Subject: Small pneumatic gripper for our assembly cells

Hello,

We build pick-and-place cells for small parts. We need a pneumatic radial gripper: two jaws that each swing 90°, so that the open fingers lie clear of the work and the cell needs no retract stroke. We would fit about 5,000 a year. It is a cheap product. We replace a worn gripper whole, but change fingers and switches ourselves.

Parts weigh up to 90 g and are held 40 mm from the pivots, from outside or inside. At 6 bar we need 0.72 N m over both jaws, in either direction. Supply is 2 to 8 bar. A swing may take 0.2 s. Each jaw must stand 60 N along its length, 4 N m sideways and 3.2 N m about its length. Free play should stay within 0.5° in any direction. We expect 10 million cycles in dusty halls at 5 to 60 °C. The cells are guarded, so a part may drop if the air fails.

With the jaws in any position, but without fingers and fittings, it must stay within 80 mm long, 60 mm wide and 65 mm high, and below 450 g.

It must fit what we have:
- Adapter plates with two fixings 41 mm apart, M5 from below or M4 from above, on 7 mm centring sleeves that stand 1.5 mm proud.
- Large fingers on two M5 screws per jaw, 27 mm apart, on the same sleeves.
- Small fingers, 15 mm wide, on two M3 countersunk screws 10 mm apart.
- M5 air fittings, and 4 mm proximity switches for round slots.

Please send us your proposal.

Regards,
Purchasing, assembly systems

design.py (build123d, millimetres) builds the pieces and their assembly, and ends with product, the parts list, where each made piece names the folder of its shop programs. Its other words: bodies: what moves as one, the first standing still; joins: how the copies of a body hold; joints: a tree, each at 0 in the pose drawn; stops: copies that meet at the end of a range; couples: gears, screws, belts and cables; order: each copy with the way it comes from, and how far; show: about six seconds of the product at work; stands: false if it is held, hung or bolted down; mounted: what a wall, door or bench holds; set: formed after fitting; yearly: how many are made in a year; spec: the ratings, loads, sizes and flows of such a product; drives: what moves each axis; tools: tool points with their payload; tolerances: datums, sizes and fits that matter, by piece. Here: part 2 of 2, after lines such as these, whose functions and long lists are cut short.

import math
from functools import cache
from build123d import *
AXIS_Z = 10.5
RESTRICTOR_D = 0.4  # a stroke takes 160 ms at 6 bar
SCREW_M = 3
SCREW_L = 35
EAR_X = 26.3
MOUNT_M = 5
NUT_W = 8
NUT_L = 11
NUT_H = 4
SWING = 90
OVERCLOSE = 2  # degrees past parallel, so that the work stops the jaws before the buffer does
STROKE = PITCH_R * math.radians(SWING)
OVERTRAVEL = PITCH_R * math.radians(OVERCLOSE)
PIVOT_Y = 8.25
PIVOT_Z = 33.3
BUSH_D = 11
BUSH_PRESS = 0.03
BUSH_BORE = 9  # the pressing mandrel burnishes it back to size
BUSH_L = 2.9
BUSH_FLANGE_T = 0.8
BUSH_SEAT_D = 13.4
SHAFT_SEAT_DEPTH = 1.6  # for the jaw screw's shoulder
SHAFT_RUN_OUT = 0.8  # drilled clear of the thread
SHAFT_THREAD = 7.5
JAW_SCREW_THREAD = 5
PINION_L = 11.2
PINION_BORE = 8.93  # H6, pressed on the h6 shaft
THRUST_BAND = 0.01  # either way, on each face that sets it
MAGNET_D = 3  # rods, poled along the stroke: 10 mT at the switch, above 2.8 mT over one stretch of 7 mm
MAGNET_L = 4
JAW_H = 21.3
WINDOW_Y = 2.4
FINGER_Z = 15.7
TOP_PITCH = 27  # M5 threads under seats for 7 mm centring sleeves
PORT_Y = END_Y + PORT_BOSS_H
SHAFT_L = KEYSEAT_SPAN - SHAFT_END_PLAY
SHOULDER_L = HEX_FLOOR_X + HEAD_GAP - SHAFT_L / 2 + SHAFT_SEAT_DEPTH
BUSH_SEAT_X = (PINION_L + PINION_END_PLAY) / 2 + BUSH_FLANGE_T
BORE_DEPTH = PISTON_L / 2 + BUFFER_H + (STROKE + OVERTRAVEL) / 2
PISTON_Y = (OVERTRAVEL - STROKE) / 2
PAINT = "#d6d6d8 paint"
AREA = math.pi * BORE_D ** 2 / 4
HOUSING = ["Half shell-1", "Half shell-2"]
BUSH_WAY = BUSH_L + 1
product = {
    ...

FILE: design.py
    "pieces": {
        "Half shell": {"folder": "half_shell", "material": "zinc", "finish": PAINT},
        "Jaw": {"folder": "jaw", "material": "zinc", "finish": PAINT},
        "Cover": {"folder": "cover", "material": "PA6", "finish": "#0091dc plastic"},
        "Piston": {"folder": "piston", "material": "acetal (POM)", "finish": "black plastic", "set": True},
        "Rack": {"folder": "rack", "material": "alloy steel 42CrMo4", "finish": "steel"},
        "Wide pinion": {"folder": "wide_pinion", "material": "alloy steel 42CrMo4", "finish": "steel"},
        "Narrow pinion": {"folder": "narrow_pinion", "material": "alloy steel 42CrMo4", "finish": "steel"},
        "Pivot shaft": {"folder": "pivot_shaft", "material": "alloy steel 42CrMo4", "finish": "steel",
                        "threads": [{"male": False, "d": SCREW_M, "pitch": 0.5, "from": [0, 0, end * (SHAFT_L / 2 - SHAFT_SEAT_DEPTH - SHAFT_RUN_OUT)], "to": [0, 0, end * (SHAFT_L / 2 - SHAFT_THREAD)]} for end in (-1, 1)]},
        "Jaw screw": {"folder": "jaw_screw", "material": "bolt steel 23MnB4", "finish": "zinc steel",
                      "threads": [{"male": True, "d": SCREW_M, "pitch": 0.5, "from": [0, 0, -SHOULDER_L], "to": [0, 0, -SHOULDER_L - JAW_SCREW_THREAD]}]},
        "Bush": {"folder": "bush", "material": "cast iron", "finish": "steel"},
        "Buffer": {"folder": "buffer", "material": "TPU", "finish": "yellow plastic"},
        "Cup seal": {"bought": "pneumatic piston cup seal 16 x 10 x 2.55, polyurethane", "material": "TPU", "finish": "#2a7f62 plastic", "grams": 0.3},  # snapped into its groove
        "Magnet": {"bought": f"MAGNET {MAGNET_D}x{MAGNET_L}"},
        "Body screw": {"bought": f"ISO4762 M{SCREW_M}x{SCREW_L}", "finish": "zinc steel"},
        "Mounting nut": {"bought": f"flat slot nut M{MOUNT_M}, {NUT_W} x {NUT_L} x {NUT_H}", "material": "cold-heading steel C10C", "finish": "zinc steel", "grams": 2.2,
                         "threads": [{"male": False, "d": MOUNT_M, "pitch": 0.8, "from": [0, 0, 0], "to": [0, 0, NUT_H]}]},
    },
    "bodies": {
        "housing": HOUSING,
        "piston": ["Piston-1", "Rack-1", "Cup seal-1", "Cup seal-2", "Buffer-1", "Buffer-2", "Magnet-1", "Magnet-2"],
        "front jaw": ["Jaw-1", "Pivot shaft-1", "Wide pinion-1", "Jaw screw-1", "Jaw screw-2"],
        "rear jaw": ["Jaw-2", "Pivot shaft-2", "Narrow pinion-1", "Jaw screw-3", "Jaw screw-4"],
    },
    "joins": [
        *[[f"Bush-{k + 1}", HOUSING[k // 2], "press"] for k in range(4)],
        *[["Cover-1", shell, "press"] for shell in HOUSING],
        *[["Piston-1", copy, "stake"] for copy in ("Magnet-1", "Magnet-2")],
        *[[copy, "Piston-1", "snap"] for copy in ("Buffer-1", "Buffer-2")],
        ["Rack-1", "Piston-1", "press"],
        ["Pivot shaft-1", "Wide pinion-1", "press"],
        ["Pivot shaft-2", "Narrow pinion-1", "press"],
        *[[f"Pivot shaft-{k}", f"Jaw-{k}", "press"] for k in (1, 2)],
    ],
    "joints": [
        {"name": "piston", "type": "slide", "on": "housing", "moves": "piston", "at": [0, PISTON_Y, AXIS_Z], "axis": [0, 1, 0], "range": [-OVERTRAVEL, STROKE]},
        {"name": "front jaw", "type": "hinge", "on": "housing", "moves": "front jaw", "at": [0, -PIVOT_Y, PIVOT_Z], "axis": [1, 0, 0], "range": [-OVERCLOSE, SWING]},
        {"name": "rear jaw", "type": "hinge", "on": "housing", "moves": "rear jaw", "at": [0, PIVOT_Y, PIVOT_Z], "axis": [-1, 0, 0], "range": [-OVERCLOSE, SWING]},
    ],
    "couples": [
        {"follows": "front jaw", "drive": "piston", "ratio": SWING / STROKE, "between": ["Wide pinion-1", "Rack-1"]},
        {"follows": "rear jaw", "drive": "front jaw", "ratio": 1, "between": ["Narrow pinion-1", "Wide pinion-1"]},
    ],
    "stops": [
        {"joint": "piston", "at": -OVERTRAVEL, "between": ["Buffer-1", "Half shell-1"]},
        {"joint": "piston", "at": STROKE, "between": ["Buffer-2", "Half shell-2"]},
    ],
    "drives": [{"joint": "piston", "by": ["Half shell-1", "Piston-1"], "rated": round(0.6 * AREA), "peak": round(0.8 * AREA), "speed": 80}],  # at 6 and 8 bar, before friction
    "tools": [{"on": f"Jaw-{k}", "at": [0, end * (PIVOT_Y - WINDOW_Y), PIVOT_Z + FINGER_Z], "payload_kg": 0.09} for k, end in ((1, -1), (2, 1))],
    "order": [
        {"group": "drive", "steps": [
            {"put": ["Piston-1"]},
            {"put": ["Magnet-1"], "from": [-1, 0, 0], "travel": 10},
            {"put": ["Magnet-2"], "from": [1, 0, 0], "travel": 10},
            {"put": ["Buffer-1"], "from": [0, -1, 0], "travel": 10},
            {"put": ["Buffer-2"], "from": [0, 1, 0], "travel": 10},
            {"put": ["Cup seal-1"], "from": [0, -1, 0], "travel": 10},
            {"put": ["Cup seal-2"], "from": [0, 1, 0], "travel": 10},
            {"put": ["Rack-1"], "from": [0, 0, 1], "travel": 20},
        ]},
        {"group": "rear half", "steps": [
            {"put": ["Half shell-2"]},
            {"put": ["Bush-3"], "path": [[BUSH_WAY, 0, 0], [0, -20, 0]]},  # in through the open seam, then drawn outward into its seat
            {"put": ["Bush-4"], "path": [[-BUSH_WAY, 0, 0], [0, -20, 0]]},
            {"put": ["Narrow pinion-1"], "from": [0, -1, 0], "travel": 20},  # a dummy pin, as long as the tower is wide, holds it until the shaft is in
        ]},
        {"put": ["Half shell-1"]},
        {"put": ["Bush-1"], "path": [[BUSH_WAY, 0, 0], [0, 20, 0]]},
        {"put": ["Bush-2"], "path": [[-BUSH_WAY, 0, 0], [0, 20, 0]]},
        {"put": ["Wide pinion-1"], "from": [0, 1, 0], "travel": 20},  # on a dummy pin likewise
        {"put": ["@drive"], "from": [0, 1, 0], "travel": 35},  # the rack rolls the pinion round; any tooth may meet any gap
        {"put": ["Mounting nut-1", "Mounting nut-2"], "from": [0, 1, 0], "travel": 10},
        {"put": ["@rear half"], "from": [0, 1, 0], "travel": 25},  # the piston is rocked until the two pinions mesh
        {"put": ["Body screw-1", "Body screw-2"], "from": [0, -1, 0], "travel": 42},  # on a plate with two 7 mm pins, which lines up the half seats
        {"put": ["Body screw-3", "Body screw-4"], "from": [0, 1, 0], "travel": 42},
        {"put": ["Cover-1"], "from": [0, 0, 1], "travel": 28},
        # This times the jaws: air holds the piston on its open stop, and the ram's slot holds each shaft's flats level.
        # The oiled shaft is pressed to the ram's stop, with up to 6 kN, against a hollow anvil on the far bush; it drives the dummy pin out.
        {"put": ["Pivot shaft-1", "Pivot shaft-2"], "from": [1, 0, 0], "travel": 30},
        {"put": ["Jaw-1", "Jaw-2"], "from": [0, 0, 1], "travel": 22},  # pressed over the flats to the ram's stop; the screws' shoulders set the height
        {"put": ["Jaw screw-1", "Jaw screw-3"], "from": [-1, 0, 0], "travel": 14},
        {"put": ["Jaw screw-2", "Jaw screw-4"], "from": [1, 0, 0], "travel": 14},
    ],
    "show": [
        {"move": {"piston": STROKE}, "seconds": 1.5},
        {"move": {"piston": -OVERTRAVEL}, "seconds": 1.5},
        {"move": {"piston": STROKE}, "seconds": 1.5},
        {"move": {"piston": 0}, "seconds": 1.5},
    ],
    "tolerances": {  # the press fits of bushes and pinions, and the faces that set the jaws' end play
        "Half shell": {"features": [{"at": [side * BUSH_SEAT_X, -PIVOT_Y, PIVOT_Z + (BUSH_D + BUSH_SEAT_D) / 4], "place": THRUST_BAND} for side in (-1, 1)]},
        "Bush": {"features": [{"at": [(BUSH_D + BUSH_PRESS) / 2, 0, -BUSH_L / 2], "size": "js6"}, {"at": [(BUSH_BORE + BUSH_D) / 4, 0, BUSH_FLANGE_T], "place": THRUST_BAND}]},
        **{pinion: {"datums": [[BUSH_D / 2, 0, 0], [PINION_BORE / 2, 0, PINION_L / 2]],
                    "features": [{"at": [PINION_BORE / 2, 0, PINION_L / 2], "size": "H6"}, {"at": [BUSH_D / 2, 0, PINION_L], "place": THRUST_BAND}]}
           for pinion in ("Wide pinion", "Narrow pinion")},
    },
    "stands": False,
    "mounted": HOUSING,
    "spec": {
        "grams": 350,
        "size": [2 * EAR_X, 2 * PORT_Y, PIVOT_Z + JAW_H],
        "mates": [["Half shell-1", "M5"], ["Half shell-2", "M5"], ["Jaw-1", "M5"], ["Jaw-2", "M5"]],
        "work": [{"drive": "piston", "by": "fluid", "out": "front jaw", "travel": SWING + OVERCLOSE, "newtons": 720, "rated": round(0.6 * AREA)}],  # both jaws' torque passes the wide pinion
        "loads": [
            {"in": "Half shell-1", "bar": 8},
            {"on": "Jaw-1", "newtons": 60, "way": [0, 0, -1], "at": [0, -PIVOT_Y, PIVOT_Z + JAW_H]},
            {"on": "Jaw-2", "newtons": round(4000 / JAW_H), "way": [1, 0, 0], "at": [0, PIVOT_Y, PIVOT_Z + JAW_H]},  # the rated 4 N m across the jaw, as a force on its top
            {"on": "Jaw-1", "newtons": round(3200 / TOP_PITCH), "way": [0, 1, 0], "at": [TOP_PITCH / 2, -PIVOT_Y, PIVOT_Z]},  # one force of the rated 3.2 N m couple about the jaw's length
            {"joint": "front jaw", "newton_metres": 1},
            {"joint": "rear jaw", "newton_metres": 1},
        ],
        "flows": [{"of": "air", "bar": 8, "in": [0, end * (PORT_Y - 1), AXIS_Z], "out": [0, end * (BORE_DEPTH - 0.3), AXIS_Z], "bore": RESTRICTOR_D} for end in (-1, 1)],
    },
}
